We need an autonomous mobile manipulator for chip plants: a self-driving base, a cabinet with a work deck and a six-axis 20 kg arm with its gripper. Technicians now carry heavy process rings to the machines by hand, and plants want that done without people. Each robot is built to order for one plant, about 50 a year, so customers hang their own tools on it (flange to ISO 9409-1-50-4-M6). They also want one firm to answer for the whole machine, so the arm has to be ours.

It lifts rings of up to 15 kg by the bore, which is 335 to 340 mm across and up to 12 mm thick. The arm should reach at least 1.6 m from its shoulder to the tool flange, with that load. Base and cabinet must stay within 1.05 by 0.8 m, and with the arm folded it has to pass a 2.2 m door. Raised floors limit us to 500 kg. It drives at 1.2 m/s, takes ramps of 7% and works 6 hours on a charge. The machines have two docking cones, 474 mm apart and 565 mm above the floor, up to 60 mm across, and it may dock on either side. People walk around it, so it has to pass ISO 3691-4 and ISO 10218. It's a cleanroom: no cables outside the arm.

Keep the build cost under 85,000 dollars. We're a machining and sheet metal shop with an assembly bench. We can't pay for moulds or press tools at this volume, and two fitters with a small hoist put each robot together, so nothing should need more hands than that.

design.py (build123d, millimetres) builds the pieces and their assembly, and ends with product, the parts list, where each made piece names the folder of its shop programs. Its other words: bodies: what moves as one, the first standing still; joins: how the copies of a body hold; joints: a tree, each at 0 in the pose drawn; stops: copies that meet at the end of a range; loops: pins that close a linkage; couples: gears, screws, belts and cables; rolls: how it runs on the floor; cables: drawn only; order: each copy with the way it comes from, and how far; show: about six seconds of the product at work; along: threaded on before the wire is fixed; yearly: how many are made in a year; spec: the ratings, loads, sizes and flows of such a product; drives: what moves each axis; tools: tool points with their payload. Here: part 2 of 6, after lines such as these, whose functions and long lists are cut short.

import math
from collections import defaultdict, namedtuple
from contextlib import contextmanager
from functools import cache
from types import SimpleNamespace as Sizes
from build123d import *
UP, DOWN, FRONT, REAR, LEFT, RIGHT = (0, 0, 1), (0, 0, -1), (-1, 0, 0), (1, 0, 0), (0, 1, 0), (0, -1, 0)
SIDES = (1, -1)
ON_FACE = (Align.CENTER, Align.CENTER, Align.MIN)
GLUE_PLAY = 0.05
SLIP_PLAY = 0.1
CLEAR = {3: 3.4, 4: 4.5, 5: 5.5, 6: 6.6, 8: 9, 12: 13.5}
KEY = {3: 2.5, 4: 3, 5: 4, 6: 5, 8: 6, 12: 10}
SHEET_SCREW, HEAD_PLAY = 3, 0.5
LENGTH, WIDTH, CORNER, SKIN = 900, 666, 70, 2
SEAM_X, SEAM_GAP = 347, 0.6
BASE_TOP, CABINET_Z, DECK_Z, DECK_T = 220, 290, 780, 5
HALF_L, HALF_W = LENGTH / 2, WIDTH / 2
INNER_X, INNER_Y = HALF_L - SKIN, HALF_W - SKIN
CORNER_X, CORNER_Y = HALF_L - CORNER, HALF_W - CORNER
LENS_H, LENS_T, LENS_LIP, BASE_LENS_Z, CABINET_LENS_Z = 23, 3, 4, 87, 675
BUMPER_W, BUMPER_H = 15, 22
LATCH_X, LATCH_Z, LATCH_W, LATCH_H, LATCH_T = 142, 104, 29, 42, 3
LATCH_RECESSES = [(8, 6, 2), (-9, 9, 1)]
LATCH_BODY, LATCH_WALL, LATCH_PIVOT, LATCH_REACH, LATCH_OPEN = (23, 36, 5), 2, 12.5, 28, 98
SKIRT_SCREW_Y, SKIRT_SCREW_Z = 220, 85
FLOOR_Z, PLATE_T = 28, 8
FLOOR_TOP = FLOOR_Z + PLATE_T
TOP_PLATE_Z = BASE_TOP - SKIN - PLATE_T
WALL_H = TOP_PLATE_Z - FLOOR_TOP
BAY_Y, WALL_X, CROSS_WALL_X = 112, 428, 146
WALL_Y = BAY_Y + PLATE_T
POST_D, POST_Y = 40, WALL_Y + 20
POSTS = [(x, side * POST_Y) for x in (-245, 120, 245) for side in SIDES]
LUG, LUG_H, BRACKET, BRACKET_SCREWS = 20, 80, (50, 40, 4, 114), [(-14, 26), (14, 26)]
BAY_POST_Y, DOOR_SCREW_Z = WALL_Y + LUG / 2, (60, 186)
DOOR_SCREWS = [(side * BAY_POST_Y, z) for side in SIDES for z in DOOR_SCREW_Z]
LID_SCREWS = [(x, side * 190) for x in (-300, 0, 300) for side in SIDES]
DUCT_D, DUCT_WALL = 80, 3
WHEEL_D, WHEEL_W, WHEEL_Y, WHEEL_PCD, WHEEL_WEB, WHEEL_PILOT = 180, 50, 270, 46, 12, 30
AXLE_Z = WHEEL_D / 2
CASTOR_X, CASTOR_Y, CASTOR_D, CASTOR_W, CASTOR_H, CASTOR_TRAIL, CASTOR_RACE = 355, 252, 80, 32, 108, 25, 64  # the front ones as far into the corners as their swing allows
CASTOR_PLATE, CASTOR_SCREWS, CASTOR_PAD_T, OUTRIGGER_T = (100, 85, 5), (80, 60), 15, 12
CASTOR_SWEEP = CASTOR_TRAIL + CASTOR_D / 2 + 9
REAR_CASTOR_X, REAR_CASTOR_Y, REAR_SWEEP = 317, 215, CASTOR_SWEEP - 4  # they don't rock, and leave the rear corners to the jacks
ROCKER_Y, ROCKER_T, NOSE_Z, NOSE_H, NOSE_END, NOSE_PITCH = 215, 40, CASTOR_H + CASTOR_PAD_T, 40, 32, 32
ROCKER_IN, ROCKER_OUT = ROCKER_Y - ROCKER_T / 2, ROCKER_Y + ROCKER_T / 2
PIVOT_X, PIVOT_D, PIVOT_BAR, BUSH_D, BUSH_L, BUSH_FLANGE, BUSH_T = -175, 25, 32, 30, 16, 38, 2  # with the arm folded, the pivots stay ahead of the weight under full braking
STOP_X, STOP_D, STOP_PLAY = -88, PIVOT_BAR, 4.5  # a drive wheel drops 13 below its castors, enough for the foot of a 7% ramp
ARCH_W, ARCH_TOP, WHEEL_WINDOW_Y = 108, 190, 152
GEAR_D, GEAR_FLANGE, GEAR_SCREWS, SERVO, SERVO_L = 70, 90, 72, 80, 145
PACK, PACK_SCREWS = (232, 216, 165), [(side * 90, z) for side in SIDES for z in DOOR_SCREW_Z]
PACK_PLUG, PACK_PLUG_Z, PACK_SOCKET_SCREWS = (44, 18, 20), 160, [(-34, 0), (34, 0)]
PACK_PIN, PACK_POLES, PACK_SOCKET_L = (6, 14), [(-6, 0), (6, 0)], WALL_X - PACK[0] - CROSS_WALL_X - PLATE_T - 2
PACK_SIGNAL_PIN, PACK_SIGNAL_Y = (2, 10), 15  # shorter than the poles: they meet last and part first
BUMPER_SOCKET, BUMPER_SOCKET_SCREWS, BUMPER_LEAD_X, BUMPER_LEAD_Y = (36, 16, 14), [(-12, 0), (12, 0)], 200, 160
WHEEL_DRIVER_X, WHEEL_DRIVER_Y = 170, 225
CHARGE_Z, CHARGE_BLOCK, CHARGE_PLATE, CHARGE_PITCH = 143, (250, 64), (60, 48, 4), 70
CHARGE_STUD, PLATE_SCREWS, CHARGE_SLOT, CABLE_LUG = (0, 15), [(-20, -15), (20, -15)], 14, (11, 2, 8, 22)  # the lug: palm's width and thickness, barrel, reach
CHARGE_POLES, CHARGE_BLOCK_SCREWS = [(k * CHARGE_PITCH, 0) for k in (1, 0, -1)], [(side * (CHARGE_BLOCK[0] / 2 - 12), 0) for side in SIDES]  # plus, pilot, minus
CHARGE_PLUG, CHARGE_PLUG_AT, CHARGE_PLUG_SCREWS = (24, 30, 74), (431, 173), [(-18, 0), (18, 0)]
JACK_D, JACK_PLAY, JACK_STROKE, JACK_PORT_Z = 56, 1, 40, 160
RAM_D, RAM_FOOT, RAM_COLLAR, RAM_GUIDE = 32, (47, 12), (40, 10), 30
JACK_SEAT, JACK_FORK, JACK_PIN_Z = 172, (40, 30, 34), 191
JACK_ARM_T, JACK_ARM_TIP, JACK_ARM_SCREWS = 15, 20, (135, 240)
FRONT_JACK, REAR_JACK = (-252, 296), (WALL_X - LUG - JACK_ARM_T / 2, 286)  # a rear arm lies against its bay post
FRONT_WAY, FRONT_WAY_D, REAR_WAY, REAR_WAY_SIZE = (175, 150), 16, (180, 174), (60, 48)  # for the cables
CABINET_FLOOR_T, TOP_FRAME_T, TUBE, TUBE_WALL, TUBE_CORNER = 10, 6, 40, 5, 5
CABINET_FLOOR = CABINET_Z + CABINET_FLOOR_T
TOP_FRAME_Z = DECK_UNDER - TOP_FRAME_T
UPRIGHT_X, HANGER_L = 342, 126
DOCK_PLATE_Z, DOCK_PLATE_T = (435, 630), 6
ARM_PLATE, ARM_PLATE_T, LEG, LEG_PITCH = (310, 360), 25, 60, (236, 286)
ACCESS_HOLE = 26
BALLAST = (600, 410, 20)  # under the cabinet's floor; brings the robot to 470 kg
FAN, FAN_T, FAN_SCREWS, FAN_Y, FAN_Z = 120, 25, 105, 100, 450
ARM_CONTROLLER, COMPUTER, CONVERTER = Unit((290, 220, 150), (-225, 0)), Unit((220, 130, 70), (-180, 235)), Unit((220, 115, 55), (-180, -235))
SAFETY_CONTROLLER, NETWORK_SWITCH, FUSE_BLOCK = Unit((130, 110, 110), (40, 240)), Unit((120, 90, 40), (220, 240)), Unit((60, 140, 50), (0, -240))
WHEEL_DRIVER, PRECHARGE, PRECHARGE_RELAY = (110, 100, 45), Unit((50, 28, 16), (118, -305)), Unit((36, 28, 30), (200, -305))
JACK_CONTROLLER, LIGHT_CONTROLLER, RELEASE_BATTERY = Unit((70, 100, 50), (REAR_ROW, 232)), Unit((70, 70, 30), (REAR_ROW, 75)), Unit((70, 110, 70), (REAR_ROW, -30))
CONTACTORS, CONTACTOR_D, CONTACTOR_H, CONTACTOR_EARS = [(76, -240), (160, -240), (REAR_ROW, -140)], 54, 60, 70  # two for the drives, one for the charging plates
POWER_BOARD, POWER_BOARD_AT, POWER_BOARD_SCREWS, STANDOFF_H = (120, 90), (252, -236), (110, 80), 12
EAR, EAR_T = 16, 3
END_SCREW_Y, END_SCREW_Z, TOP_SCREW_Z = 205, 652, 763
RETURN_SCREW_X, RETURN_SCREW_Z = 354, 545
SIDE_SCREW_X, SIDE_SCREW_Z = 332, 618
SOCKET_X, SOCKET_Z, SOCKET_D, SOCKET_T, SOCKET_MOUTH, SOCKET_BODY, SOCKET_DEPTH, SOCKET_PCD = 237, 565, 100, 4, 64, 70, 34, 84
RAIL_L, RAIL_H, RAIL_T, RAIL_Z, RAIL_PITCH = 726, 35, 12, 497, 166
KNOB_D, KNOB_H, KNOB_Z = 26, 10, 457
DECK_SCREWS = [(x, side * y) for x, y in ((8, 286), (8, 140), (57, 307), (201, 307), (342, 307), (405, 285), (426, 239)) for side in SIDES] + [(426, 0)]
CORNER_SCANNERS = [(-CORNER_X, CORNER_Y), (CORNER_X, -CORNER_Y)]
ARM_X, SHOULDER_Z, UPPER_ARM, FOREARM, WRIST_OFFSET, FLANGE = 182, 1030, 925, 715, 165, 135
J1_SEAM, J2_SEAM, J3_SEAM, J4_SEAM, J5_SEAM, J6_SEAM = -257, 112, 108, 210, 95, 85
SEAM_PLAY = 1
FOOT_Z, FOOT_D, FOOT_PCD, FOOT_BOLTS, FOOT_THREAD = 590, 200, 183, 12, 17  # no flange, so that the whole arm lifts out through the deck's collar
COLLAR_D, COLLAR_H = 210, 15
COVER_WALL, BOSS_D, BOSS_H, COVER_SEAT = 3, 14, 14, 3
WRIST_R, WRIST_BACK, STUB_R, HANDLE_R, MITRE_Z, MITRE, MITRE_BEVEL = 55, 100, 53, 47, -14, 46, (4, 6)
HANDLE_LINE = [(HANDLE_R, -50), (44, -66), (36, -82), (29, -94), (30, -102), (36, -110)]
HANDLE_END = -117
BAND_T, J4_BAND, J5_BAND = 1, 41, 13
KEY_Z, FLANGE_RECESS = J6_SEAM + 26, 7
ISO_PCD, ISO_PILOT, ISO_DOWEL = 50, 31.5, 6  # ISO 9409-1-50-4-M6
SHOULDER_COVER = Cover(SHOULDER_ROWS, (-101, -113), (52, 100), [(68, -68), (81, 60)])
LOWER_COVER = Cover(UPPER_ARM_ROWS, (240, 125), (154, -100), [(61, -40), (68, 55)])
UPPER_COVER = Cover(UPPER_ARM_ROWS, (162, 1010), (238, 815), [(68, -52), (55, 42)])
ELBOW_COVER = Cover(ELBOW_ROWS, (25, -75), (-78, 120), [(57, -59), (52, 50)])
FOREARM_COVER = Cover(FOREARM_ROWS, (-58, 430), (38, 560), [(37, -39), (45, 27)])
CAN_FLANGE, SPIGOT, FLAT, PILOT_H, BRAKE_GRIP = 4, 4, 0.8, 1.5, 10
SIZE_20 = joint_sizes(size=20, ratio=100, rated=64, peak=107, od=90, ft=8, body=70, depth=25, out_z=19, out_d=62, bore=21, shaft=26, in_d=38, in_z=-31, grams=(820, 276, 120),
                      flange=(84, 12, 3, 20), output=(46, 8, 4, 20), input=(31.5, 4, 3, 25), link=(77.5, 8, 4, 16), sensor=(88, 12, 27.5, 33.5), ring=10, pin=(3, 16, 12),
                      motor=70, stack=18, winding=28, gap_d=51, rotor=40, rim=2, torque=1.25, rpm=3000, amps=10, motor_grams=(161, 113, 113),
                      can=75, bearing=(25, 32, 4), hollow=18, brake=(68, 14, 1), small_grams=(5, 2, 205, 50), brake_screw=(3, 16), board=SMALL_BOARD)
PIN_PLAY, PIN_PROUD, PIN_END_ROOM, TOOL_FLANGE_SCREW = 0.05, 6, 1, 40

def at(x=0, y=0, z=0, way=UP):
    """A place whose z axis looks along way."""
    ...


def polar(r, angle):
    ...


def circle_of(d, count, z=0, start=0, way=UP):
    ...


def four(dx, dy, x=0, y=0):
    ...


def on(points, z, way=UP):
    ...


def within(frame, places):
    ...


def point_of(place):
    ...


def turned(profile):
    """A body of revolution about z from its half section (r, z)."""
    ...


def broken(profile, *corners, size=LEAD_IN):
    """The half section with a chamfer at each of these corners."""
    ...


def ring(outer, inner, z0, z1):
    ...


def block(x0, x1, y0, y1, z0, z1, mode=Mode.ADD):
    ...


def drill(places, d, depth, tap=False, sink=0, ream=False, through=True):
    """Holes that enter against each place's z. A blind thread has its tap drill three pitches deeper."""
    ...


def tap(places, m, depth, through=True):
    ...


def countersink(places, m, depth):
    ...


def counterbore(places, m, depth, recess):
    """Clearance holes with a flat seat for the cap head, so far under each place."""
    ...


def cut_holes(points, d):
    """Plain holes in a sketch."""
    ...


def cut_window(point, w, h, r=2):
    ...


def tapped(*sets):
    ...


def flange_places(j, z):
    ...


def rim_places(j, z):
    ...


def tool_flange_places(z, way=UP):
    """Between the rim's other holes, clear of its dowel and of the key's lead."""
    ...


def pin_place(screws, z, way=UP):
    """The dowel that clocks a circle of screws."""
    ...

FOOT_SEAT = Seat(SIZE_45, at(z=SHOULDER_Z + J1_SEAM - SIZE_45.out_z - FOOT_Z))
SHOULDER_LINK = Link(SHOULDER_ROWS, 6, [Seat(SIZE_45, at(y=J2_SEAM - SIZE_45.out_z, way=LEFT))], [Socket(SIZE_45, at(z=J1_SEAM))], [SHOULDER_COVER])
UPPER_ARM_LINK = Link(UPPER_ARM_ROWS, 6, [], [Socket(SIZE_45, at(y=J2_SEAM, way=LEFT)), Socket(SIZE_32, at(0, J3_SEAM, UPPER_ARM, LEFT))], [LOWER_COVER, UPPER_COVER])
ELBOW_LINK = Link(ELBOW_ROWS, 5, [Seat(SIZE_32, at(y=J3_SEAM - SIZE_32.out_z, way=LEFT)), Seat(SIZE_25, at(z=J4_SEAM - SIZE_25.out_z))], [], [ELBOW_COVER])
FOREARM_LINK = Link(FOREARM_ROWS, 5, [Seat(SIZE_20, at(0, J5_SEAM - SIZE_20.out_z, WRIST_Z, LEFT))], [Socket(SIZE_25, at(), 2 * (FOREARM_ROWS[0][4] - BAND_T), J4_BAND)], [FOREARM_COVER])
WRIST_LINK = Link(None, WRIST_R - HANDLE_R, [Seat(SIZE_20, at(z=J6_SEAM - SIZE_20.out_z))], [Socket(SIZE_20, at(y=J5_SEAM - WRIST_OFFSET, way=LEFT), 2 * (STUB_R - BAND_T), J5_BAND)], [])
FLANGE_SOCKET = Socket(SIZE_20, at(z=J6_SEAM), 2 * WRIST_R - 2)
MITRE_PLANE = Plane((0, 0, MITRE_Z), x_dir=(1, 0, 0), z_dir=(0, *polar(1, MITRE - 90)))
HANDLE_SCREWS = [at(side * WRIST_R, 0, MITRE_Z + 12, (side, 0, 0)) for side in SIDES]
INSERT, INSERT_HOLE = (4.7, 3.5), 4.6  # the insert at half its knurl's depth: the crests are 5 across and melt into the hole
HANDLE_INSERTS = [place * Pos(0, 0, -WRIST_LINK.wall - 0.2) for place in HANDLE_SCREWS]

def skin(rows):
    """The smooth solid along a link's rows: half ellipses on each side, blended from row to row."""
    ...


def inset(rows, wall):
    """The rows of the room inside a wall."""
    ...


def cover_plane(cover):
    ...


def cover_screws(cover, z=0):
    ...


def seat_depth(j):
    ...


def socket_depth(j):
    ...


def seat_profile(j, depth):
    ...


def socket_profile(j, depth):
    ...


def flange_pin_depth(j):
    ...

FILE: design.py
def link_room(link, hollow):
    """What the core leaves empty: the hollow, less the rings at the joints and the covers' bosses."""
    with BuildPart() as room:
        add(hollow)
        for j, place in link.seats:
            add(place * turned(ring(j.od + 26, 0, -seat_depth(j), j.out_z + 2)), mode=Mode.SUBTRACT)
        for j, place, *_ in link.sockets:
            add(place * turned(ring(j.od + 40, 0, -2, socket_depth(j))), mode=Mode.SUBTRACT)
        for cover in link.covers:
            with Locations(*within(cover_plane(cover).location, cover_screws(cover))):
                add(turned([(0, -BOSS_H - 4), (BOSS_D / 2 - 2, -BOSS_H - 4), (BOSS_D / 2, -BOSS_H), (BOSS_D / 2, 5), (0, 5)]), mode=Mode.SUBTRACT)
    return room.part


def machine_link(link):
    """Seats, sockets and screw holes of a casting."""
    for j, place in link.seats:
        add(place * turned(seat_profile(j, seat_depth(j) + 1)), mode=Mode.SUBTRACT)
        tap(within(place, flange_places(j, -CAN_FLANGE)), j.flange[2], j.flange[3] - j.ft - CAN_FLANGE + 1, through=False)
        drill(within(place, pin_place(j.flange, -CAN_FLANGE)), j.pin[0], flange_pin_depth(j), ream=True, through=False)
    for socket in link.sockets:
        j = socket.j
        add(socket.place * turned(socket_profile(j, socket_depth(j) + 1)), mode=Mode.SUBTRACT)
        if socket.band:
            add(socket.place * turned(ring(socket.rim + 8, socket.rim, -1, socket.band)), mode=Mode.SUBTRACT)
        tap(within(socket.place, rim_places(j, j.sensor[1])), j.link[2], j.ring, through=link is not WRIST_LINK)
        drill(within(socket.place, pin_place(j.link, j.sensor[1], DOWN)), j.pin[0], j.pin[2] / 2, ream=True, through=False)
    for cover in link.covers:
        tap(within(cover_plane(cover).location, cover_screws(cover)), 3, 7, through=False)


def casting(link):
    room = link_room(link, skin(inset(link.rows, link.wall)))
    with BuildPart() as shell:
        add(skin(link.rows))
        add(room, mode=Mode.SUBTRACT)
        for cover in link.covers:
            split(bisect_by=cover_plane(cover), keep=Keep.BOTTOM)
        machine_link(link)
    return shell.part


COVER_SEAM = Rot(0, 45, 0)  # a cover stands across the corners of the printer's room


def link_cover(cover):
    """The corner of a link's skin."""
    local = COVER_SEAM * cover_plane(cover).location.inverse()
    with BuildPart() as room:
        add(local * skin(inset(cover.rows, COVER_WALL)))
        with Locations(*within(COVER_SEAM, cover_screws(cover, -1))):
            Cylinder(BOSS_D / 2 - 1, 80, align=ON_FACE, mode=Mode.SUBTRACT)
    with BuildPart() as shell:
        add(local * skin(cover.rows))
        split(bisect_by=Plane(COVER_SEAM), keep=Keep.TOP)
        add(room.part, mode=Mode.SUBTRACT)
        with Locations(*within(COVER_SEAM, cover_screws(cover, COVER_SEAT))):
            Cylinder(3.1, 80, align=ON_FACE, mode=Mode.SUBTRACT)
            Cylinder(CLEAR[3] / 2, 4 * COVER_SEAT, mode=Mode.SUBTRACT)
    return shell.part


def foot_profile():
    j, seat = FOOT_SEAT.j, FOOT_SEAT.place.position.Z
    top, bore = seat + j.out_z - SEAM_PLAY, (j.can + SLIP_PLAY) / 2
    return broken([(bore, 0), (FOOT_D / 2, 0), (FOOT_D / 2, top), (j.recess / 2, top), (j.recess / 2, seat - CAN_FLANGE), (bore, seat - CAN_FLANGE)], 1, 3, 5)


FOOT_DOWELS = [(side * FOOT_PCD / 2, 0) for side in SIDES]


def foot_bolts(z):
    return circle_of(FOOT_PCD, FOOT_BOLTS, z, 180 / FOOT_BOLTS, DOWN)


@cache
def make_arm_foot():
    j = FOOT_SEAT.j
    with BuildPart() as foot:
        add(turned(foot_profile()))
        tap(within(FOOT_SEAT.place, flange_places(j, -CAN_FLANGE)), j.flange[2], 12, through=False)
        drill(within(FOOT_SEAT.place, pin_place(j.flange, -CAN_FLANGE)), j.pin[0], flange_pin_depth(j), ream=True, through=False)
        tap(foot_bolts(0), 8, FOOT_THREAD, through=False)
        drill(on(FOOT_DOWELS, 0, DOWN), 8 + PIN_PLAY, 12, through=False)
    return foot.part


@cache
def make_shoulder():
    return casting(SHOULDER_LINK)


@cache
def make_upper_arm():
    return casting(UPPER_ARM_LINK)


@cache
def make_elbow():
    return casting(ELBOW_LINK)


@cache
def make_forearm():
    return casting(FOREARM_LINK)


WRIST_FLOOR = J6_SEAM - SIZE_20.out_z - seat_depth(SIZE_20)


def wrist_body(less=0, stock=0):
    """The barrel round J6 and the stub toward J5."""
    with BuildPart() as body:
        add(turned(ring(2 * (WRIST_R - less), 0, -WRIST_BACK, J6_SEAM - SEAM_PLAY + stock)))
        add(at(way=RIGHT) * turned(ring(2 * (STUB_R - 2 * less), 0, 0, WRIST_OFFSET - J5_SEAM + stock)))
    return body.part


def mitre_bevel():
    """What the bevel round the wrist's mouth takes off the barrel."""
    (inward, along), slant = MITRE_BEVEL, math.cos(math.radians(MITRE))
    with BuildPart() as waste:
        for radii, mode in (((WRIST_R + 2, WRIST_R + 2), Mode.ADD), ((WRIST_R - 1.75 * inward, WRIST_R + inward / 4), Mode.SUBTRACT)):
            for r, z in zip(radii, (-0.75 * along, 1.25 * along)):
                with BuildSketch(Plane(Pos(0, 0, z) * MITRE_PLANE.location)):
                    Ellipse(r, r / slant)
            loft(mode=mode)
    return waste.part


@cache
def make_wrist():
    outside, room, bevel = wrist_body(), link_room(WRIST_LINK, wrist_body(WRIST_LINK.wall - 0.2)), mitre_bevel()
    with BuildPart() as shell:
        add(outside)
        add(room, mode=Mode.SUBTRACT)
        add(bevel, mode=Mode.SUBTRACT)
        split(bisect_by=MITRE_PLANE, keep=Keep.BOTTOM)
        machine_link(WRIST_LINK)
        countersink(HANDLE_SCREWS, 3, WRIST_LINK.wall + 0.2)
    return shell.part


@cache
def make_wrist_handle():
    """Closes the wrist's mitred mouth and ends in a knob, by which the arm is led."""
    mouth, wall = WRIST_FLOOR - 1, 4
    with BuildPart() as handle:
        with BuildSketch(Plane.XZ):
            with BuildLine():
                Spline(*HANDLE_LINE, tangents=((0, -1), (0.3, -1)))
                Polyline(HANDLE_LINE[-1], (HANDLE_LINE[-1][0], HANDLE_END + 2), (HANDLE_LINE[-1][0] - 2, HANDLE_END), (0, HANDLE_END), (0, HANDLE_END + wall), (20, HANDLE_END + wall), (24, -92), (32, -79), (40, -64),
                         (HANDLE_R - wall, -50), (HANDLE_R - wall, mouth), (HANDLE_R, mouth), HANDLE_LINE[0])
            make_face()
        revolve(axis=Axis.Z)
        split(bisect_by=MITRE_PLANE.offset(-14), keep=Keep.TOP)
        with Locations(*HANDLE_INSERTS):
            Cylinder(INSERT_HOLE / 2, 3 * wall, mode=Mode.SUBTRACT)
    return handle.part


@cache
def make_threaded_insert():
    with BuildPart() as insert:
        add(turned(ring(INSERT[0], 3, -INSERT[1], 0)))
    return insert.part


@cache
def make_shoulder_cover():
    return link_cover(SHOULDER_COVER)


@cache
def make_lower_arm_cover():
    return link_cover(LOWER_COVER)


@cache
def make_upper_arm_cover():
    return link_cover(UPPER_COVER)


@cache
def make_elbow_cover():
    return link_cover(ELBOW_COVER)


@cache
def make_forearm_cover():
    return link_cover(FOREARM_COVER)


def band(socket):
    """An open trim ring at a link's end."""
    with BuildPart() as strip:
        with BuildSketch(Plane.XZ):
            with Locations((socket.rim / 2 + GLUE_PLAY, 0.3)):
                Rectangle(BAND_T, socket.band - 0.6, align=Align.MIN)
        revolve(axis=Axis.Z, revolution_arc=359)
    return strip.part


@cache
def make_forearm_band():
    return band(FOREARM_LINK.sockets[0])


@cache
def make_wrist_band():
    return band(WRIST_LINK.sockets[0])


def flange_profile():
    j, r = FLANGE_SOCKET.j, FLANGE_SOCKET.rim / 2
    bore, seat = (j.sensor[0] + SLIP_PLAY) / 2, J6_SEAM + j.sensor[1]
    return broken([(bore, J6_SEAM), (r, J6_SEAM), (r, FLANGE - 3), (r - 3, FLANGE), (ISO_PILOT / 2, FLANGE), (ISO_PILOT / 2, FLANGE - 14), (j.sensor[3], FLANGE - 14), (j.sensor[3], seat), (bore, seat)], 0, 1, 4)


@cache
def make_tool_flange():
    j = FLANGE_SOCKET.j
    with BuildPart() as flange:
        add(turned(flange_profile()))
        counterbore(tool_flange_places(FLANGE), j.link[2], FLANGE - J6_SEAM - j.sensor[1], FLANGE_RECESS)
        drill(pin_place(j.link, J6_SEAM + j.sensor[1], DOWN), j.pin[0], j.pin[2] / 2, ream=True, through=False)
        tap(circle_of(ISO_PCD, 4, FLANGE, 45), 6, 14)
        drill([at(0, ISO_PCD / 2, FLANGE)], ISO_DOWEL, 14, ream=True)
        drill([at(-FLANGE_SOCKET.rim / 2, 0, KEY_Z, FRONT)], 3, FLANGE_SOCKET.rim / 2 - j.sensor[3])  # the key's lead
    return flange.part


@cache
def make_guiding_keypad():
    with BuildPart() as pad:
        add(turned(ring(FLANGE_SOCKET.rim + 3, FLANGE_SOCKET.rim, KEY_Z - 10, KEY_Z + 10)))
        block(0, WRIST_R + 5, -15, 15, J6_SEAM, FLANGE, Mode.INTERSECT)
        with Locations(at(WRIST_R - 0.5, 0, KEY_Z, REAR)):
            Cylinder(4, 2.5, align=ON_FACE)
    return pad.part


def collar_profile():
    bore = FOOT_D / 2 + 1.5
    return broken([(bore, -DECK_T), (bore + 2, -DECK_T), (bore + 2, 0), (COLLAR_D / 2, 0), (COLLAR_D / 2, COLLAR_H), (bore, COLLAR_H)], 1, 4, 5)


@cache
def make_deck_collar():
    with BuildPart() as collar:
        add(turned(collar_profile()))
    return collar.part


# ---------------------------------------------------------------- Drive base

HALF_TURN = Rot(0, 0, 180)
BOTH_ENDS = (Location(), HALF_TURN)
CORNERS = [Pos(u * CORNER_X, v * CORNER_Y) * Rot(0, 0, angle) for (u, v), angle in zip(((1, 1), (-1, 1), (-1, -1), (1, -1)), (0, 90, 180, 270))]
JACKS = {f"{name} {end} jack": (x, side * y) for end, (x, y) in (("front", FRONT_JACK), ("rear", REAR_JACK)) for name, side in zip(("left", "right"), SIDES)}
JACK_ARM_TOPS = [(REAR_JACK[0], side * y) for side in SIDES for y in JACK_ARM_SCREWS]
CHARGE_PLUG_PLACE = at(*CHARGE_PLUG_AT, FLOOR_TOP) * Rot(0, 0, 90)
LUG_PLACES = [end * at(-INNER_X, side * SKIRT_SCREW_Y, FLOOR_TOP) * Rot(0, 0, -90) for end in BOTH_ENDS for side in SIDES]
BRACKET_PLACES = [end * at(side * LATCH_X, -INNER_Y, FLOOR_TOP) for end in BOTH_ENDS for side in SIDES]
BUMPER_LEAD_Z = FLOOR_TOP + 8
BUMPER_SOCKETS = [end * place for end in BOTH_ENDS for place in (at(21 - INNER_X, BUMPER_LEAD_Y + 16, FLOOR_TOP), at(BUMPER_LEAD_X, 30 - INNER_Y, FLOOR_TOP))]


def ear_screws(size, x=0, y=0):
    return four(size[0] + EAR, size[1] - 2 * EAR, x, y) if size[0] > 200 else [(x + side * (size[0] + EAR) / 2, y) for side in SIDES]


def electrical_unit(size, fins=False):
    """A bought case with two mounting ears, and a row of sockets or cooling fins on top."""
    l, w, h = size
    with BuildPart() as case:
        with BuildSketch():
            RectangleRounded(l, w, 4)
        extrude(amount=h)
        Box(l + 2 * EAR, w - 12, EAR_T, align=ON_FACE)
        with Locations((0, 0, h)):
            if fins:
                with GridLocations(0, 10, 1, int(w / 10) - 2):
                    Box(l / 2, 5, 16, mode=Mode.SUBTRACT)
            else:
                with GridLocations(18, 0, int(l / 18) - 1, 1):
                    Box(14, 12, 10, mode=Mode.SUBTRACT)
        drill(on(ear_screws(size), EAR_T), CLEAR[5], EAR_T)
    return case.part


@cache
def make_chassis_floor():
    with BuildPart() as plate:
        with BuildSketch():
            RectangleRounded(LENGTH, WIDTH, CORNER)
            cut_holes(JACKS.values(), JACK_D + JACK_PLAY)  # they guide the jacks' noses
            for side in SIDES:
                cut_holes([(-CASTOR_X, side * CASTOR_Y)], 2 * CASTOR_SWEEP)
                cut_holes([(REAR_CASTOR_X, side * REAR_CASTOR_Y)], 2 * REAR_SWEEP)
                cut_window((0, side * HALF_W), WHEEL_D - 16, 2 * (HALF_W - WHEEL_WINDOW_Y), 8)  # wheel, gearbox and rocker drop through it, and come out sideways
        extrude(amount=PLATE_T)
        tap(on([point_of(place * Pos(*hole))[:2] for place in BRACKET_PLACES for hole in BRACKET_SCREWS], PLATE_T), 5, PLATE_T)
        tap(on([point_of(place * Pos(*hole))[:2] for place in BUMPER_SOCKETS for hole in BUMPER_SOCKET_SCREWS], PLATE_T), 4, PLATE_T)
        tap(on([point for side in SIDES for point in ear_screws(WHEEL_DRIVER, WHEEL_DRIVER_X, side * WHEEL_DRIVER_Y)], PLATE_T), 5, PLATE_T)
        tap(on([point_of(CHARGE_PLUG_PLACE * Pos(*hole))[:2] for hole in CHARGE_PLUG_SCREWS], PLATE_T), 5, PLATE_T)
    return plate.part


@cache
def make_chassis_wall():
    with BuildPart() as plate:
        with BuildSketch():
            with Locations((0, FLOOR_TOP + WALL_H / 2)):
                Rectangle(2 * WALL_X, WALL_H)
            cut_window((0, FLOOR_TOP), ARCH_W, 2 * (ARCH_TOP - FLOOR_TOP), 10)  # the motor's arch
            cut_holes([(PIVOT_X, AXLE_Z)], PIVOT_BAR + 0.3)
            cut_holes([(STOP_X, AXLE_Z)], STOP_D + 0.3)
        extrude(amount=PLATE_T)
    return plate.part


@cache
def make_cross_wall():
    with BuildPart() as plate:
        with BuildSketch():
            with Locations((0, FLOOR_TOP + WALL_H / 2)):
                Rectangle(2 * BAY_Y, WALL_H)
            cut_window((0, PACK_PLUG_Z), *PACK_PLUG[:2], 5)
        extrude(amount=PLATE_T)
        tap(on([(x, PACK_PLUG_Z) for x, _ in PACK_SOCKET_SCREWS], PLATE_T), 5, PLATE_T)
    return plate.part


@cache
def make_chassis_post():
    with BuildPart() as post:
        Box(POST_D, POST_D, WALL_H, align=ON_FACE)
        tap([at(z=WALL_H)], 12, 24, through=False)
    return post.part


@cache
def make_skirt_lug():
    with BuildPart() as lug:
        block(-LUG / 2, LUG / 2, 0, LUG, 0, LUG_H)
        tap([at(0, 0, SKIRT_SCREW_Z - FLOOR_TOP, RIGHT)], SHEET_SCREW, LUG)
    return lug.part


LATCH_WINDOW = (LATCH_BODY[0] + 4, LATCH_BODY[1] + 5)


@cache
def make_latch_bracket():  # the latch's pawl pulls the skirt against it; unscrews to let a rocker out
    length, foot, wall, height = BRACKET
    with BuildPart() as angle:
        with BuildSketch(Plane.YZ) as side:
            Polygon((0, 0), (foot, 0), (foot, wall), (wall, wall), (wall, height), (0, height), align=None)
            fillet(side.vertices().sort_by_distance((0, 0, 0))[0], 2 * wall)
            fillet(side.vertices().sort_by_distance((wall, wall, 0))[0], wall)
        extrude(amount=length / 2, both=True)
        with BuildSketch(Plane.XZ), Locations((0, LATCH_Z - FLOOR_TOP)):
            RectangleRounded(*LATCH_WINDOW, 2)
        extrude(amount=-wall, mode=Mode.SUBTRACT)
        with Locations(*BRACKET_SCREWS):
            Cylinder(CLEAR[5] / 2, 2 * wall, mode=Mode.SUBTRACT)
    return angle.part


@cache
def make_bay_post():
    with BuildPart() as post:
        Box(LUG, LUG, WALL_H, align=ON_FACE)
        tap([at(LUG / 2, 0, z - FLOOR_TOP, REAR) for z in DOOR_SCREW_Z], 6, LUG)
    return post.part


@cache
def make_bay_door():  # the front of a battery's drawer
    with BuildPart() as plate:
        with BuildSketch():
            with Locations((0, FLOOR_TOP + WALL_H / 2)):
                RectangleRounded(2 * BAY_POST_Y + LUG, WALL_H - 4, 4)
            cut_holes(DOOR_SCREWS + PACK_SCREWS, CLEAR[6])
        extrude(amount=PLATE_T)
        tap(on([(x, CHARGE_Z + y) for x, y in CHARGE_BLOCK_SCREWS], PLATE_T), 5, PLATE_T)
    return plate.part

PAD_IN, PAD_OUT = ROCKER_IN - CASTOR_Y, CASTOR_PLATE[1] / 2
NOSE_SCREWS = [(side * NOSE_PITCH / 2, ROCKER_Y - CASTOR_Y) for side in SIDES]


@cache
def make_outrigger():  # a rib from wall and floor out over a rear castor
    heel, root, tip, top = REAR_CASTOR_Y - REAR_SWEEP - 2, REAR_CASTOR_Y + PAD_IN, REAR_CASTOR_Y + PAD_OUT, NOSE_Z + NOSE_H + 12
    with BuildPart() as rib:
        with BuildSketch():
            Polygon((WALL_Y, FLOOR_TOP), (heel, FLOOR_TOP), (heel, NOSE_Z - root + heel), (root, NOSE_Z), (tip, NOSE_Z), (tip, NOSE_Z + 15), (root, top), (WALL_Y, top), align=None)
        extrude(amount=OUTRIGGER_T)
    return rib.part


@cache
def make_front_jack_arm():  # from a post out over the rocker
    root, leg, tip = POST_Y + POST_D / 2, ROCKER_IN - 5, FRONT_JACK[1] + JACK_ARM_TIP
    with BuildPart() as arm:
        with BuildSketch() as outline:
            Polygon((root, FLOOR_TOP), (leg, FLOOR_TOP), (leg, JACK_SEAT), (tip, JACK_SEAT), (tip, TOP_PLATE_Z), (root, TOP_PLATE_Z), align=None)
            fillet(outline.vertices().sort_by_distance((leg, JACK_SEAT, 0))[0], 6)
        extrude(amount=JACK_ARM_T)
        drill([at(*FRONT_WAY, JACK_ARM_T)], FRONT_WAY_D, JACK_ARM_T)
        drill([at(FRONT_JACK[1], JACK_PIN_Z, JACK_ARM_T)], CLEAR[8], JACK_ARM_T)
    return arm.part


@cache
def make_rear_jack_arm():  # from wall and floor out to a corner; the top plate is screwed to it and ties it to its twin
    heel, knee, tip = WALL_Y + 40, REAR_JACK[1] - JACK_D / 2 - 5, REAR_JACK[1] + JACK_ARM_TIP
    with BuildPart() as arm:
        with BuildSketch() as outline:
            Polygon((WALL_Y, FLOOR_TOP), (heel, FLOOR_TOP), (knee, JACK_SEAT), (tip, JACK_SEAT), (tip, TOP_PLATE_Z), (WALL_Y, TOP_PLATE_Z), align=None)
            fillet(outline.vertices().sort_by_distance((knee, JACK_SEAT, 0))[0], 6)
            cut_window(REAR_WAY, *REAR_WAY_SIZE, 8)
        extrude(amount=JACK_ARM_T)
        drill([at(REAR_JACK[1], JACK_PIN_Z, JACK_ARM_T)], CLEAR[8], JACK_ARM_T)
        tap([at(y, TOP_PLATE_Z, JACK_ARM_T / 2, LEFT) for y in JACK_ARM_SCREWS], 6, 14, through=False)
    return arm.part


JACK_SLOT, RAM_TOP = JACK_ARM_T + 0.5, FLOOR_Z + RAM_FOOT[1] + RAM_GUIDE + JACK_STROKE
JACK_THREADS = [at(-JACK_SLOT / 2, 0, JACK_PIN_Z, REAR)], 8, (JACK_FORK[0] - JACK_SLOT) / 2


@cache
def make_jack_case():
    """Its shoulder bears under the arm, which its fork straddles. Motor, gears and screw lie above the ram."""
    r, foot, guide, collar = JACK_D / 2, RAM_FOOT[0] / 2 + 0.5, RAM_D / 2 + 0.05, RAM_COLLAR[0] / 2 + 0.2
    sole, stop, roof = FLOOR_Z + RAM_FOOT[1] + 1, RAM_TOP - JACK_STROKE, RAM_TOP + RAM_COLLAR[1]
    with BuildPart() as case:
        add(turned(broken([(foot, FLOOR_Z), (r, FLOOR_Z), (r, JACK_SEAT), (0, JACK_SEAT), (0, roof), (collar, roof), (collar, stop), (guide, stop), (guide, sole), (foot, sole)], 1, 2, size=1)))
        with Locations((0, 0, JACK_SEAT)):
            Box(*JACK_FORK, align=ON_FACE)
            Box(JACK_SLOT, JACK_D, JACK_FORK[2], align=ON_FACE, mode=Mode.SUBTRACT)
        drill([at(JACK_FORK[0] / 2, 0, JACK_PIN_Z, REAR)], CLEAR[8], JACK_THREADS[2])
        tapped(JACK_THREADS)
        with BuildSketch(Plane(at(-r, 0, JACK_PORT_Z - 15, FRONT))):  # the hand release takes a hex key
            RegularPolygon(KEY[8] / 2, 6, major_radius=False)
        extrude(amount=-8, mode=Mode.SUBTRACT)
    return case.part


@cache
def make_jack_ram():
    """Drawn in, with its rubber sole level with the chassis' underside."""
    sole, roof = FLOOR_Z + RAM_FOOT[1], RAM_TOP + RAM_COLLAR[1]
    with BuildPart() as ram:
        add(turned(broken([(0, FLOOR_Z), (RAM_FOOT[0] / 2, FLOOR_Z), (RAM_FOOT[0] / 2, sole), (RAM_D / 2, sole), (RAM_D / 2, RAM_TOP), (RAM_COLLAR[0] / 2, RAM_TOP), (RAM_COLLAR[0] / 2, roof), (0, roof)], 1, size=2)))
    return ram.part


@cache
def make_castor_pad():  # screwed under a rocker's nose or welded under an outrigger; the castor is screwed to it from below
    with BuildPart() as pad:
        with BuildSketch(), Locations((0, (PAD_IN + PAD_OUT) / 2)):
            RectangleRounded(CASTOR_PLATE[0] + 4, PAD_OUT - PAD_IN, 8)
        extrude(amount=CASTOR_PAD_T)
        tap(on(four(*CASTOR_SCREWS) + NOSE_SCREWS, CASTOR_PAD_T), 8, CASTOR_PAD_T)
    return pad.part


SHAFT_END, SHAFT_SHOULDER = ROCKER_OUT + BUSH_T + 0.2, ROCKER_IN - BUSH_T


def cross_shaft_profile():
    journal = PIVOT_D / 2 - 0.025
    half = [(0, SHAFT_END), (journal, SHAFT_END), (journal, SHAFT_SHOULDER), (PIVOT_BAR / 2, SHAFT_SHOULDER)]
    return broken(half + [(r, -z) for r, z in half[::-1]], 1, 6, size=1)


@cache
def make_cross_shaft():
    with BuildPart() as shaft:
        add(turned(cross_shaft_profile()))
        tap([at(z=SHAFT_END), at(z=-SHAFT_END, way=DOWN)], 8, 18, through=False)
    return shaft.part


@cache
def make_stop_pin():  # runs through both walls and both rockers
    with BuildPart() as pin:
        Cylinder(STOP_D / 2, 2 * ROCKER_OUT)
    return pin.part


@cache
def make_shaft_cap():
    with BuildPart() as cap:
        with BuildSketch():
            Circle(BUSH_FLANGE / 2)
            cut_holes([(0, 0)], CLEAR[8])
        extrude(amount=4)
    return cap.part


ROCKER_HOLES = four(GEAR_SCREWS, GEAR_SCREWS, 0, AXLE_Z) + [(-290, NOSE_Z + NOSE_H / 2)]  # for the gearbox, and one to clamp the nose by


@cache
def make_rocker():
    low, high, nose = AXLE_Z - GEAR_FLANGE / 2 - 3, AXLE_Z + GEAR_FLANGE / 2 + 3, -CASTOR_X - NOSE_END
    clear, top = CASTOR_SWEEP - CASTOR_X, NOSE_Z + NOSE_H
    with BuildPart() as arm:
        with BuildSketch() as outline:
            Polygon((52, low), (52, high), (-120, high), (PIVOT_X - 5, top), (nose, top), (nose, NOSE_Z), (clear, NOSE_Z), (PIVOT_X - 35, 58), (-55, low), align=None)
            fillet(outline.vertices(), 12)
            cut_holes([(0, AXLE_Z)], GEAR_D + SLIP_PLAY)
            cut_holes([(PIVOT_X, AXLE_Z)], BUSH_D)
            cut_holes([(STOP_X, AXLE_Z)], STOP_D + 2 * STOP_PLAY)
        extrude(amount=ROCKER_T / 2, both=True)
        drill(on(ROCKER_HOLES, ROCKER_T / 2), CLEAR[6], ROCKER_T)
        drill([at(x - CASTOR_X, top, 0, LEFT) for x, _ in NOSE_SCREWS], CLEAR[8], NOSE_H)
    return arm.part


@cache
def make_flanged_bush():
    with BuildPart() as bush:
        add(turned([(PIVOT_D / 2, BUSH_T), (BUSH_FLANGE / 2, BUSH_T), (BUSH_FLANGE / 2, 0), (BUSH_D / 2 + 0.015, 0), (BUSH_D / 2 + 0.015, -BUSH_L + 0.5), (BUSH_D / 2 - 0.5, -BUSH_L), (PIVOT_D / 2, -BUSH_L)]))
    return bush.part


# A wheel drive's z runs outward from the rocker's inner face.
HUB_FACE = WHEEL_Y - WHEEL_W / 2 - ROCKER_IN
GEAR_THREADS = on(four(GEAR_SCREWS, GEAR_SCREWS), 0), 6, 11
HUB_THREADS = circle_of(WHEEL_PCD, 6, HUB_FACE), 6, 10


@cache
def make_wheel_gear_motor():
    with BuildPart() as drive:
        with BuildSketch():
            RectangleRounded(GEAR_FLANGE, GEAR_FLANGE, 6)
        extrude(amount=-35)
        with BuildSketch(Plane.XY.offset(-35)) as can:
            Rectangle(SERVO, SERVO)
            chamfer(can.vertices(), 10)
        extrude(amount=-SERVO_L)
        add(turned(broken(ring(GEAR_D, 40.2, 0, ROCKER_T - 2), 2)))
        tapped(GEAR_THREADS)
    return drive.part


@cache
def make_wheel_hub():
    with BuildPart() as hub:
        add(turned(broken([(0, 0.2), (20, 0.2), (20, ROCKER_T - 1.7), (30, ROCKER_T - 1.7), (30, HUB_FACE), (WHEEL_PILOT / 2 - 0.03, HUB_FACE), (WHEEL_PILOT / 2 - 0.03, HUB_FACE + 3), (0, HUB_FACE + 3)], 6)))
        tapped(HUB_THREADS)
    return hub.part


@cache
def make_drive_wheel():
    with BuildPart() as wheel:
        add(turned(broken([(WHEEL_PILOT / 2, 0), (AXLE_Z, 0), (AXLE_Z, WHEEL_W), (AXLE_Z - 24, WHEEL_W), (AXLE_Z - 28, WHEEL_WEB), (WHEEL_PILOT / 2, WHEEL_WEB)], 1, 2, size=3)))
        drill(circle_of(WHEEL_PCD, 6, WHEEL_WEB), CLEAR[6], WHEEL_WEB)
    return wheel.part


CASTOR_AXLE = (-CASTOR_TRAIL, 0, CASTOR_D / 2 - CASTOR_H)


@cache
def make_castor_head():
    with BuildPart() as head:
        add(turned([(0, 0), (CASTOR_RACE / 2 - 2, 0), (CASTOR_RACE / 2 - 2, -10), (10, -10), (10, -18.2), (14, -18.2), (14, -21), (0, -21)]))
        with BuildSketch():
            RectangleRounded(*CASTOR_PLATE[:2], 8)
            cut_holes(four(*CASTOR_SCREWS), CLEAR[8])
        extrude(amount=-CASTOR_PLATE[2])
    return head.part


@cache
def make_castor_fork():
    with BuildPart() as fork:
        with BuildSketch(Plane.XZ):
            with Locations(CASTOR_AXLE[::2]):
                Circle(13)
            with Locations((0, -15)):
                Rectangle(CASTOR_RACE - 20, 6)
            make_hull()
        extrude(amount=CASTOR_W / 2 + 6, both=True)
        block(-CASTOR_D, CASTOR_D, -CASTOR_W / 2 - 2, CASTOR_W / 2 + 2, -CASTOR_H, -18, Mode.SUBTRACT)
        add(turned(ring(CASTOR_RACE, 0, -18, -10.1)))
        Cylinder(10.1, 60, mode=Mode.SUBTRACT)
        with Locations(at(*CASTOR_AXLE, LEFT)):
            Cylinder(6, CASTOR_W + 18)
    return fork.part


@cache
def make_castor_wheel():
    half = [(6.05, CASTOR_W / 2 + 1.8), (14, CASTOR_W / 2 + 1.8), (16, 7), (CASTOR_D / 2 - 14, 7), (CASTOR_D / 2 - 12, CASTOR_W / 2), (CASTOR_D / 2 - 3, CASTOR_W / 2), (CASTOR_D / 2, CASTOR_W / 2 - 3)]
    with BuildPart() as wheel:
        add(at(*CASTOR_AXLE, LEFT) * turned(half + [(r, -z) for r, z in half[::-1]]))
    return wheel.part


PACK_THREADS = [at(0, y, z - FLOOR_TOP, FRONT) for y, z in PACK_SCREWS], 6, 10
PACK_SIGNALS = four(2 * PACK_SIGNAL_Y, 6)


@cache
def make_battery_pack():
    with BuildPart() as pack:
        with BuildSketch():
            with Locations((PACK[0] / 2, 0)):
                RectangleRounded(*PACK[:2], 6)
        extrude(amount=PACK[2])
        with Locations((PACK[0] / 2, 0, PACK[2])), GridLocations(PACK[0] - 70, 0, 2, 1):
            Box(24, 100, 40, mode=Mode.SUBTRACT)  # grips
        with Locations(at(PACK[0], 0, PACK_PLUG_Z - FLOOR_TOP, REAR)):
            Box(*PACK_PLUG, align=ON_FACE)
        chamfer(pack.faces().sort_by(Axis.X)[-1].edges(), 3)
        for points, (d, length) in ((PACK_POLES, PACK_PIN), (PACK_SIGNALS, PACK_SIGNAL_PIN)):
            with Locations(at(PACK[0] + PACK_PLUG[2], 0, PACK_PLUG_Z - FLOOR_TOP, REAR)), Locations(*points):
                Hole(d / 2, length + 2)
        tapped(PACK_THREADS)
    return pack.part


@cache
def make_pack_socket():  # a drawer's plug slides into it as the door is screwed home
    (w, h, depth), length = PACK_PLUG, PACK_SOCKET_L
    with BuildPart() as socket:
        with BuildSketch():
            RectangleRounded(w + 40, h + 12, 4)
            cut_holes(PACK_SOCKET_SCREWS, CLEAR[5] + 1)
        extrude(amount=4)
        Box(w + 9, h + 9, length, align=ON_FACE)
        with Locations((0, 0, length - depth)):
            Box(w + 1, h + 1, depth, align=ON_FACE, mode=Mode.SUBTRACT)
        chamfer(socket.faces().sort_by(Axis.Z)[-1].inner_wires()[0].edges(), 2)
        with Locations(*PACK_POLES):
            Hole(PACK_PIN[0] / 2)
        with Locations(*PACK_SIGNALS):
            Hole(PACK_SIGNAL_PIN[0] / 2)
    return socket.part


def socket_pin(d, length):
    with BuildPart() as pin:
        Cylinder(d / 2, PACK_SOCKET_L - PACK_PLUG[2] + length, align=ON_FACE)
        chamfer(pin.edges().sort_by(Axis.Z)[-1], d / 4)
    return pin.part


@cache
def make_pack_contact():
    return socket_pin(*PACK_PIN)


@cache
def make_pack_signal_pin():
    return socket_pin(*PACK_SIGNAL_PIN)


@cache
def make_bumper_socket():
    with BuildPart() as socket:
        with BuildSketch():
            RectangleRounded(*BUMPER_SOCKET[:2], 3)
            cut_holes(BUMPER_SOCKET_SCREWS, CLEAR[4])
        extrude(amount=BUMPER_SOCKET[2])
        with Locations((0, 0, BUMPER_SOCKET[2])):
            Cylinder(5, 20, align=ON_FACE)
    return socket.part


@cache
def make_wheel_driver():
    return electrical_unit(WHEEL_DRIVER, fins=True)


CHARGE_BLOCK_T = HALF_L - WALL_X - PLATE_T
CHARGE_SCREWS = [(pole + x, y) for pole, _ in CHARGE_POLES for x, y in PLATE_SCREWS]


@cache
def make_charging_block():  # a slot behind each plate holds its lug and lets the lead out downward
    with BuildPart() as carrier:
        with BuildSketch():
            RectangleRounded(*CHARGE_BLOCK, 6)
            for x, _ in CHARGE_POLES:
                with Locations((x, CHARGE_STUD[1] - CHARGE_BLOCK[1] / 2)):
                    SlotCenterToCenter(CHARGE_BLOCK[1], CHARGE_SLOT, rotation=90, mode=Mode.SUBTRACT)
        extrude(amount=CHARGE_BLOCK_T)
        countersink(on(CHARGE_BLOCK_SCREWS, CHARGE_BLOCK_T), 5, CHARGE_BLOCK_T)
        tap(on(CHARGE_SCREWS, CHARGE_BLOCK_T), 4, CHARGE_BLOCK_T)
    return carrier.part


@cache
def make_charging_plate():  # the dock's brush bears between the screws and the stud
    with BuildPart() as plate:
        with BuildSketch():
            RectangleRounded(*CHARGE_PLATE[:2], 4)
        extrude(amount=CHARGE_PLATE[2])
        countersink(on(PLATE_SCREWS, CHARGE_PLATE[2]), 4, CHARGE_PLATE[2])
        countersink(on([CHARGE_STUD], CHARGE_PLATE[2]), 5, CHARGE_PLATE[2])
    return plate.part


@cache
def make_cable_lug():
    palm, t, barrel, reach = CABLE_LUG
    with BuildPart() as lug:
        with BuildSketch():
            with Locations((0, -reach / 4)):
                SlotCenterToCenter(reach / 2, palm, rotation=90)
            cut_holes([(0, 0)], CLEAR[5])
        extrude(amount=-t)
        add(at(0, -reach, -barrel / 2 - 0.5, LEFT) * turned(ring(barrel, 0, 0, reach / 2 + 2)))
    return lug.part


@cache
def make_charge_plug():  # parts when the rear drawer comes out
    with BuildPart() as plug:
        with BuildSketch():
            SlotCenterToCenter(2 * CHARGE_PLUG_SCREWS[1][0], 14)
            cut_holes(CHARGE_PLUG_SCREWS, CLEAR[5])
        extrude(amount=EAR_T)
        with BuildSketch():
            RectangleRounded(*CHARGE_PLUG[:2], 1)
        extrude(amount=CHARGE_PLUG[2])
    return plug.part


@cache
def make_chassis_top():
    with BuildPart() as plate:
        with BuildSketch():
            RectangleRounded(2 * INNER_X - 1, 2 * INNER_Y - 1, CORNER - SKIN)
            cut_holes(POSTS, CLEAR[12])
            cut_holes([(0, 0)], DUCT_D - 2 * DUCT_WALL)
            for side in SIDES:
                cut_window((side * 265, 0), 290, 170, 20)
                for u in SIDES:
                    cut_window((u * 170, side * 255), 260, 90, 20)
        extrude(amount=PLATE_T)
        tap(on(LID_SCREWS, PLATE_T), SHEET_SCREW, PLATE_T)
        countersink(on(JACK_ARM_TOPS, PLATE_T), 6, PLATE_T)
    return plate.part


@cache
def make_base_lid():
    with BuildPart() as lid:
        with BuildSketch():
            RectangleRounded(LENGTH, WIDTH, CORNER)
            cut_holes(POSTS, POST_D + 1)
            cut_holes([(0, 0)], DUCT_D + 0.5)
        extrude(amount=SKIN)
        countersink(on(LID_SCREWS, SKIN), SHEET_SCREW, SKIN)
    return lid.part


SPACER_H = CABINET_Z - BASE_TOP + SKIN


def cabinet_spacer_profile():
    return broken(ring(POST_D, CLEAR[12], 0, SPACER_H), 1, 2)


@cache
def make_cabinet_spacer():
    with BuildPart() as spacer:
        add(turned(cabinet_spacer_profile()))
    return spacer.part


@cache
def make_cable_duct():
    with BuildPart() as duct:
        add(turned(ring(DUCT_D, DUCT_D - 2 * DUCT_WALL, 0, SPACER_H - 0.2)))
    return duct.part


def end_wall(z0, z1, lens_z):
    """The front of base or cabinet, rolled round both corners, with a slot in each for a lens."""
    with BuildPart() as wall:
        with BuildSketch(Plane.XY.offset(z0)):
            RectangleRounded(LENGTH, WIDTH, CORNER)
            RectangleRounded(2 * INNER_X, 2 * INNER_Y, CORNER - SKIN, mode=Mode.SUBTRACT)
        extrude(amount=z1 - z0)
        block(-SEAM_X - SEAM_GAP / 2, LENGTH, -WIDTH, WIDTH, z0 - 1, z1 + 1, Mode.SUBTRACT)
        for side in SIDES:
            block(-LENGTH, -CORNER_X, side * CORNER_Y, side * WIDTH, lens_z - LENS_H / 2, lens_z + LENS_H / 2, Mode.SUBTRACT)
    return wall.part


SKIRT_SCREWS = [at(-HALF_L, side * SKIRT_SCREW_Y, SKIRT_SCREW_Z, FRONT) for side in SIDES]


def end_skirt(charging):
    wall = end_wall(FLOOR_TOP, BASE_TOP - SKIN, BASE_LENS_Z)
    with BuildPart() as skirt:
        add(wall)
        with BuildSketch(Plane.YZ.offset(-INNER_X)):
            with Locations((BUMPER_LEAD_Y, BUMPER_LEAD_Z)):
                Circle(3)
            if charging:
                with Locations((0, CHARGE_Z)):
                    RectangleRounded(CHARGE_BLOCK[0] + 2, CHARGE_BLOCK[1] + 2, 7)
        extrude(amount=-SKIN, mode=Mode.SUBTRACT)
        countersink(SKIRT_SCREWS, SHEET_SCREW, SKIN)
    return skirt.part


@cache
def make_front_skirt():
    return end_skirt(False)


@cache
def make_rear_skirt():
    return end_skirt(True)


PANEL_L = 2 * SEAM_X - SEAM_GAP


@cache
def make_side_skirt():
    with BuildPart() as skirt:
        with BuildSketch():
            with Locations((0, FLOOR_TOP)):
                Rectangle(PANEL_L, BASE_TOP - SKIN - FLOOR_TOP, align=(Align.CENTER, Align.MIN))
            for side in SIDES:
                cut_window((side * LATCH_X, LATCH_Z), LATCH_BODY[0] + 0.2, LATCH_BODY[1] + 0.2, 0.5)
            cut_holes([(BUMPER_LEAD_X, BUMPER_LEAD_Z)], 6)
        extrude(amount=SKIN)
    return skirt.part


LATCH_AXIS = at(0, LATCH_PIVOT, 0, FRONT)
LATCH_MOUTH = (LATCH_BODY[0] - 2 * LATCH_WALL, LATCH_BODY[1] - 2 * LATCH_WALL)


@cache
def make_skirt_latch():
    """The housing of a flush lever latch. It snaps into the skirt."""
    with BuildPart() as latch:
        with BuildSketch():
            RectangleRounded(LATCH_W, LATCH_H, 2)
        extrude(amount=LATCH_T)
        with BuildSketch():
            RectangleRounded(*LATCH_BODY[:2], 1)
        extrude(amount=-LATCH_BODY[2])
        with BuildSketch(Plane.XZ):  # barbs
            barb = LATCH_BODY[0] / 2 + 0.6
            Polygon((-barb, -SKIN), (1 - barb, -LATCH_BODY[2]), (barb - 1, -LATCH_BODY[2]), (barb, -SKIN), align=None)
        extrude(amount=4, both=True)
        Box(*LATCH_MOUTH, 4 * LATCH_BODY[2], mode=Mode.SUBTRACT)
        with Locations(LATCH_AXIS):
            Cylinder(1.55, LATCH_BODY[0] - 0.6, mode=Mode.SUBTRACT)
    return latch.part


@cache
def make_latch_lever():
    half = LATCH_MOUTH[0] / 2 - 0.2
    with BuildPart() as lever:
        block(-half, half, 0.3 - LATCH_MOUTH[1] / 2, LATCH_PIVOT, 0, LATCH_T)
        with Locations(LATCH_AXIS):
            Cylinder(LATCH_T, 2 * half)
            Cylinder(1.5, LATCH_BODY[0] - 1)
        block(-5, 5, LATCH_PIVOT - 3, LATCH_PIVOT + 2, -SKIN - BRACKET[2], 0)
        for y, height, depth in LATCH_RECESSES:
            with BuildSketch(Plane.XY.offset(LATCH_T)), Locations((0, y)):
                RectangleRounded(2 * half - 3, height, 2.8)
            extrude(amount=-depth, mode=Mode.SUBTRACT)
    return lever.part


@cache
def make_latch_pawl():
    with BuildPart() as pawl:
        block(-5, 5, LATCH_PIVOT - 3, LATCH_REACH, -SKIN - BRACKET[2] - 3, -SKIN - BRACKET[2])
    return pawl.part


def bumper(x0, x1, y1):
    """A length of the safety edge."""
    with BuildPart() as edge:
        with BuildSketch(Plane.XY.offset(FLOOR_Z)):
            RectangleRounded(LENGTH + 2 * BUMPER_W, WIDTH + 2 * BUMPER_W, CORNER + BUMPER_W)
        extrude(amount=BUMPER_H)
        fillet(edge.edges().filter_by(Axis.Z, reverse=True), BUMPER_H / 2 - 1)
        with BuildSketch(Plane.XY.offset(FLOOR_Z)):
            RectangleRounded(LENGTH, WIDTH, CORNER)
        extrude(amount=BUMPER_H, mode=Mode.SUBTRACT)
        block(x0, x1, -WIDTH, y1, 0, BASE_TOP, Mode.INTERSECT)
    return edge.part


@cache
def make_end_bumper():
    return bumper(-LENGTH, -SEAM_X - SEAM_GAP, WIDTH)


@cache
def make_side_bumper():
    return bumper(-SEAM_X + SEAM_GAP, SEAM_X - SEAM_GAP, 0)


LENS_BACK = CORNER - SKIN - 0.1 - LENS_T


@cache
def make_corner_lens():
    """Fills a corner's slot; its lips are bonded to the inside of the sheet."""
    lip, face = LENS_H / 2 + LENS_LIP, LENS_H / 2 - 0.3
    with BuildPart() as lens:
        add(turned([(LENS_BACK, -lip), (LENS_BACK + LENS_T, -lip), (LENS_BACK + LENS_T, -face - LENS_LIP / 40), (CORNER, -face), (CORNER, face), (LENS_BACK + LENS_T, face + LENS_LIP / 40), (LENS_BACK + LENS_T, lip), (LENS_BACK, lip)]))
        with Locations(Rot(0, 0, 45)):
            Box(WIDTH, (CORNER - SKIN) * math.sqrt(2) - 0.6, 2 * LENS_H, align=(Align.MIN, Align.CENTER, Align.CENTER), mode=Mode.INTERSECT)
    return lens.part


@cache
def make_status_light():
    with BuildPart() as strip:
        add(turned(ring(2 * LENS_BACK, 2 * LENS_BACK - 6, -6, 6)))
        block(6, WIDTH, 6, WIDTH, -LENS_H, LENS_H, Mode.INTERSECT)
    return strip.part


# ---------------------------------------------------------------- Cabinet

UNITS = {"Arm controller": ARM_CONTROLLER, "Computer": COMPUTER, "Converter": CONVERTER, "Safety controller": SAFETY_CONTROLLER, "Network switch": NETWORK_SWITCH, "Fuse block": FUSE_BLOCK,
         "Precharge resistor": PRECHARGE, "Precharge relay": PRECHARGE_RELAY, "Jack controller": JACK_CONTROLLER, "Light controller": LIGHT_CONTROLLER, "Release battery": RELEASE_BATTERY}
CONTACTOR_SCREWS = [(x, y + side * CONTACTOR_EARS / 2) for x, y in CONTACTORS for side in SIDES]
SCANNER_PLACES = [at(x, y, CABINET_Z) * Rot(0, 0, 135 if x < 0 else -45) for x, y in CORNER_SCANNERS]
SCANNER_THREADS = on(four(50, 60, -10), 0), 5, 9
SCANNER_LEAD = Pos(-38, 0, 0)
UPRIGHT_L = TOP_FRAME_Z - CABINET_FLOOR
LEG_L = FOOT_Z - ARM_PLATE_T - CABINET_FLOOR
SOCKET_SCREWS = [(side * SOCKET_X + x, SOCKET_Z + z) for side in SIDES for x, z in (polar(SOCKET_PCD / 2, 90 * k) for k in range(4))]
RAIL_SCREWS = [(k * RAIL_PITCH, RAIL_Z) for k in range(-2, 3)]
KNOBS = [(side * SOCKET_X, KNOB_Z) for side in SIDES]
PANEL_SCREWS = [(k * SIDE_SCREW_X, z) for k in (-1, 0, 1) for z in (TOP_SCREW_Z, SIDE_SCREW_Z)]
END_SCREWS = [place for side in SIDES for place in
              [at(-HALF_L, side * END_SCREW_Y, z, FRONT) for z in (TOP_SCREW_Z, END_SCREW_Z)] + [at(-RETURN_SCREW_X, side * HALF_W, z, (0, side, 0)) for z in (TOP_SCREW_Z, RETURN_SCREW_Z)]]
FAN_HOLES = [point for side in SIDES for point in four(FAN_SCREWS, FAN_SCREWS, side * FAN_Y, FAN_Z)]


@cache
def make_cabinet_floor():
    with BuildPart() as plate:
        with BuildSketch():
            RectangleRounded(2 * INNER_X - 0.6, 2 * INNER_Y, CORNER + 4)
            cut_holes(POSTS, CLEAR[12])
            cut_holes([(0, 0)], DUCT_D - 2 * DUCT_WALL)
            cut_holes([point_of(place * SCANNER_LEAD)[:2] for place in SCANNER_PLACES], 16)
        extrude(amount=CABINET_FLOOR_T)
        drill(on([point_of(place * hole)[:2] for place in SCANNER_PLACES for hole in SCANNER_THREADS[0]], CABINET_FLOOR_T), CLEAR[5], CABINET_FLOOR_T)
        tap(on([point for unit in UNITS.values() for point in ear_screws(unit.size, *unit.at)] + CONTACTOR_SCREWS, CABINET_FLOOR_T), 5, CABINET_FLOOR_T)
        tap(on(four(*POWER_BOARD_SCREWS, *POWER_BOARD_AT), CABINET_FLOOR_T), 3, CABINET_FLOOR_T)
    return plate.part


@cache
def make_ballast_plate():  # leaves room for the spacers and the cable duct
    with BuildPart() as plate:
        with BuildSketch():
            RectangleRounded(*BALLAST[:2], 20)
            cut_holes(POSTS, POST_D + 4)
            cut_holes([(0, 0)], DUCT_D + 4)
        extrude(amount=BALLAST[2])
    return plate.part


def square_tube(size, length):
    with BuildPart() as tube:
        with BuildSketch():
            RectangleRounded(size, size, TUBE_CORNER)
            Rectangle(size - 2 * TUBE_WALL, size - 2 * TUBE_WALL, mode=Mode.SUBTRACT)
        extrude(amount=length)
    return tube.part


def upright(hand):
    """Carries the side panel, the rail and the end cover on its -y face."""
    tube, cover, panel = square_tube(TUBE, UPRIGHT_L), hand * (RETURN_SCREW_X - UPRIGHT_X), hand * (SIDE_SCREW_X - UPRIGHT_X)
    with BuildPart() as post:
        add(tube)
        tap([at(x, -TUBE / 2, z - CABINET_FLOOR, RIGHT) for x, z in ((cover, TOP_SCREW_Z), (cover, RETURN_SCREW_Z), (panel, TOP_SCREW_Z), (panel, SIDE_SCREW_Z))], SHEET_SCREW, TUBE_WALL)
        tap([at(panel, -TUBE / 2, RAIL_Z - CABINET_FLOOR, RIGHT)], 5, TUBE_WALL)
    return post.part


@cache
def make_right_upright():
    return upright(1)


@cache
def make_left_upright():
    return upright(-1)


@cache
def make_hanger():
    tube = square_tube(TUBE, HANGER_L)
    with BuildPart() as stub:
        add(tube)
        tap([at(0, -TUBE / 2, z - TOP_FRAME_Z + HANGER_L, RIGHT) for z in (TOP_SCREW_Z, END_SCREW_Z)], SHEET_SCREW, TUBE_WALL)
    return stub.part


@cache
def make_arm_leg():
    return square_tube(LEG, LEG_L)


@cache
def make_arm_plate():
    with BuildPart() as plate:
        with BuildSketch():
            RectangleRounded(*ARM_PLATE, 20)
            cut_holes([(0, 0)], 150)
            cut_holes([(x - ARM_X, y) for x, y in POSTS if abs(x - ARM_X) < ARM_PLATE[0] / 2], ACCESS_HOLE)  # for the driver, over the cabinet's bolts
        extrude(amount=ARM_PLATE_T)
        drill([place * Rot(180, 0, 0) for place in foot_bolts(ARM_PLATE_T)], CLEAR[8], ARM_PLATE_T)
        drill(on(FOOT_DOWELS, ARM_PLATE_T), 8, 12, ream=True, through=False)
    return plate.part


@cache
def make_dock_plate():
    with BuildPart() as plate:
        with BuildSketch():
            with Locations((0, sum(DOCK_PLATE_Z) / 2)):
                Rectangle(2 * UPRIGHT_X - TUBE, DOCK_PLATE_Z[1] - DOCK_PLATE_Z[0])
            cut_holes([(side * SOCKET_X, SOCKET_Z) for side in SIDES], SOCKET_BODY + 0.4)
            for side in SIDES:
                cut_window((side * 92, 562), 150, 80, 15)
        extrude(amount=DOCK_PLATE_T)
        tap(on(SOCKET_SCREWS + RAIL_SCREWS[1:-1] + KNOBS, DOCK_PLATE_T), 5, DOCK_PLATE_T)
        tap([at(0, SIDE_SCREW_Z, DOCK_PLATE_T)], SHEET_SCREW, DOCK_PLATE_T)
    return plate.part


@cache
def make_top_frame():
    with BuildPart() as plate:
        with BuildSketch():
            RectangleRounded(2 * INNER_X, 2 * INNER_Y, CORNER)
            for side in SIDES:
                cut_window((side * 211, 0), 386, 576, 16)
        extrude(amount=TOP_FRAME_T)
        tap(on([(side * x, y) for x, y in DECK_SCREWS for side in SIDES], TOP_FRAME_T), 4, TOP_FRAME_T)
    return plate.part


SENSOR_BAR_X = -INNER_X + TUBE
CAMERA_THREADS, WINDOW_THREADS = (on(four(50, 50), 0, DOWN), 4, 8), (on([(25, 0), (-25, 0)], 0, DOWN), 4, 8)
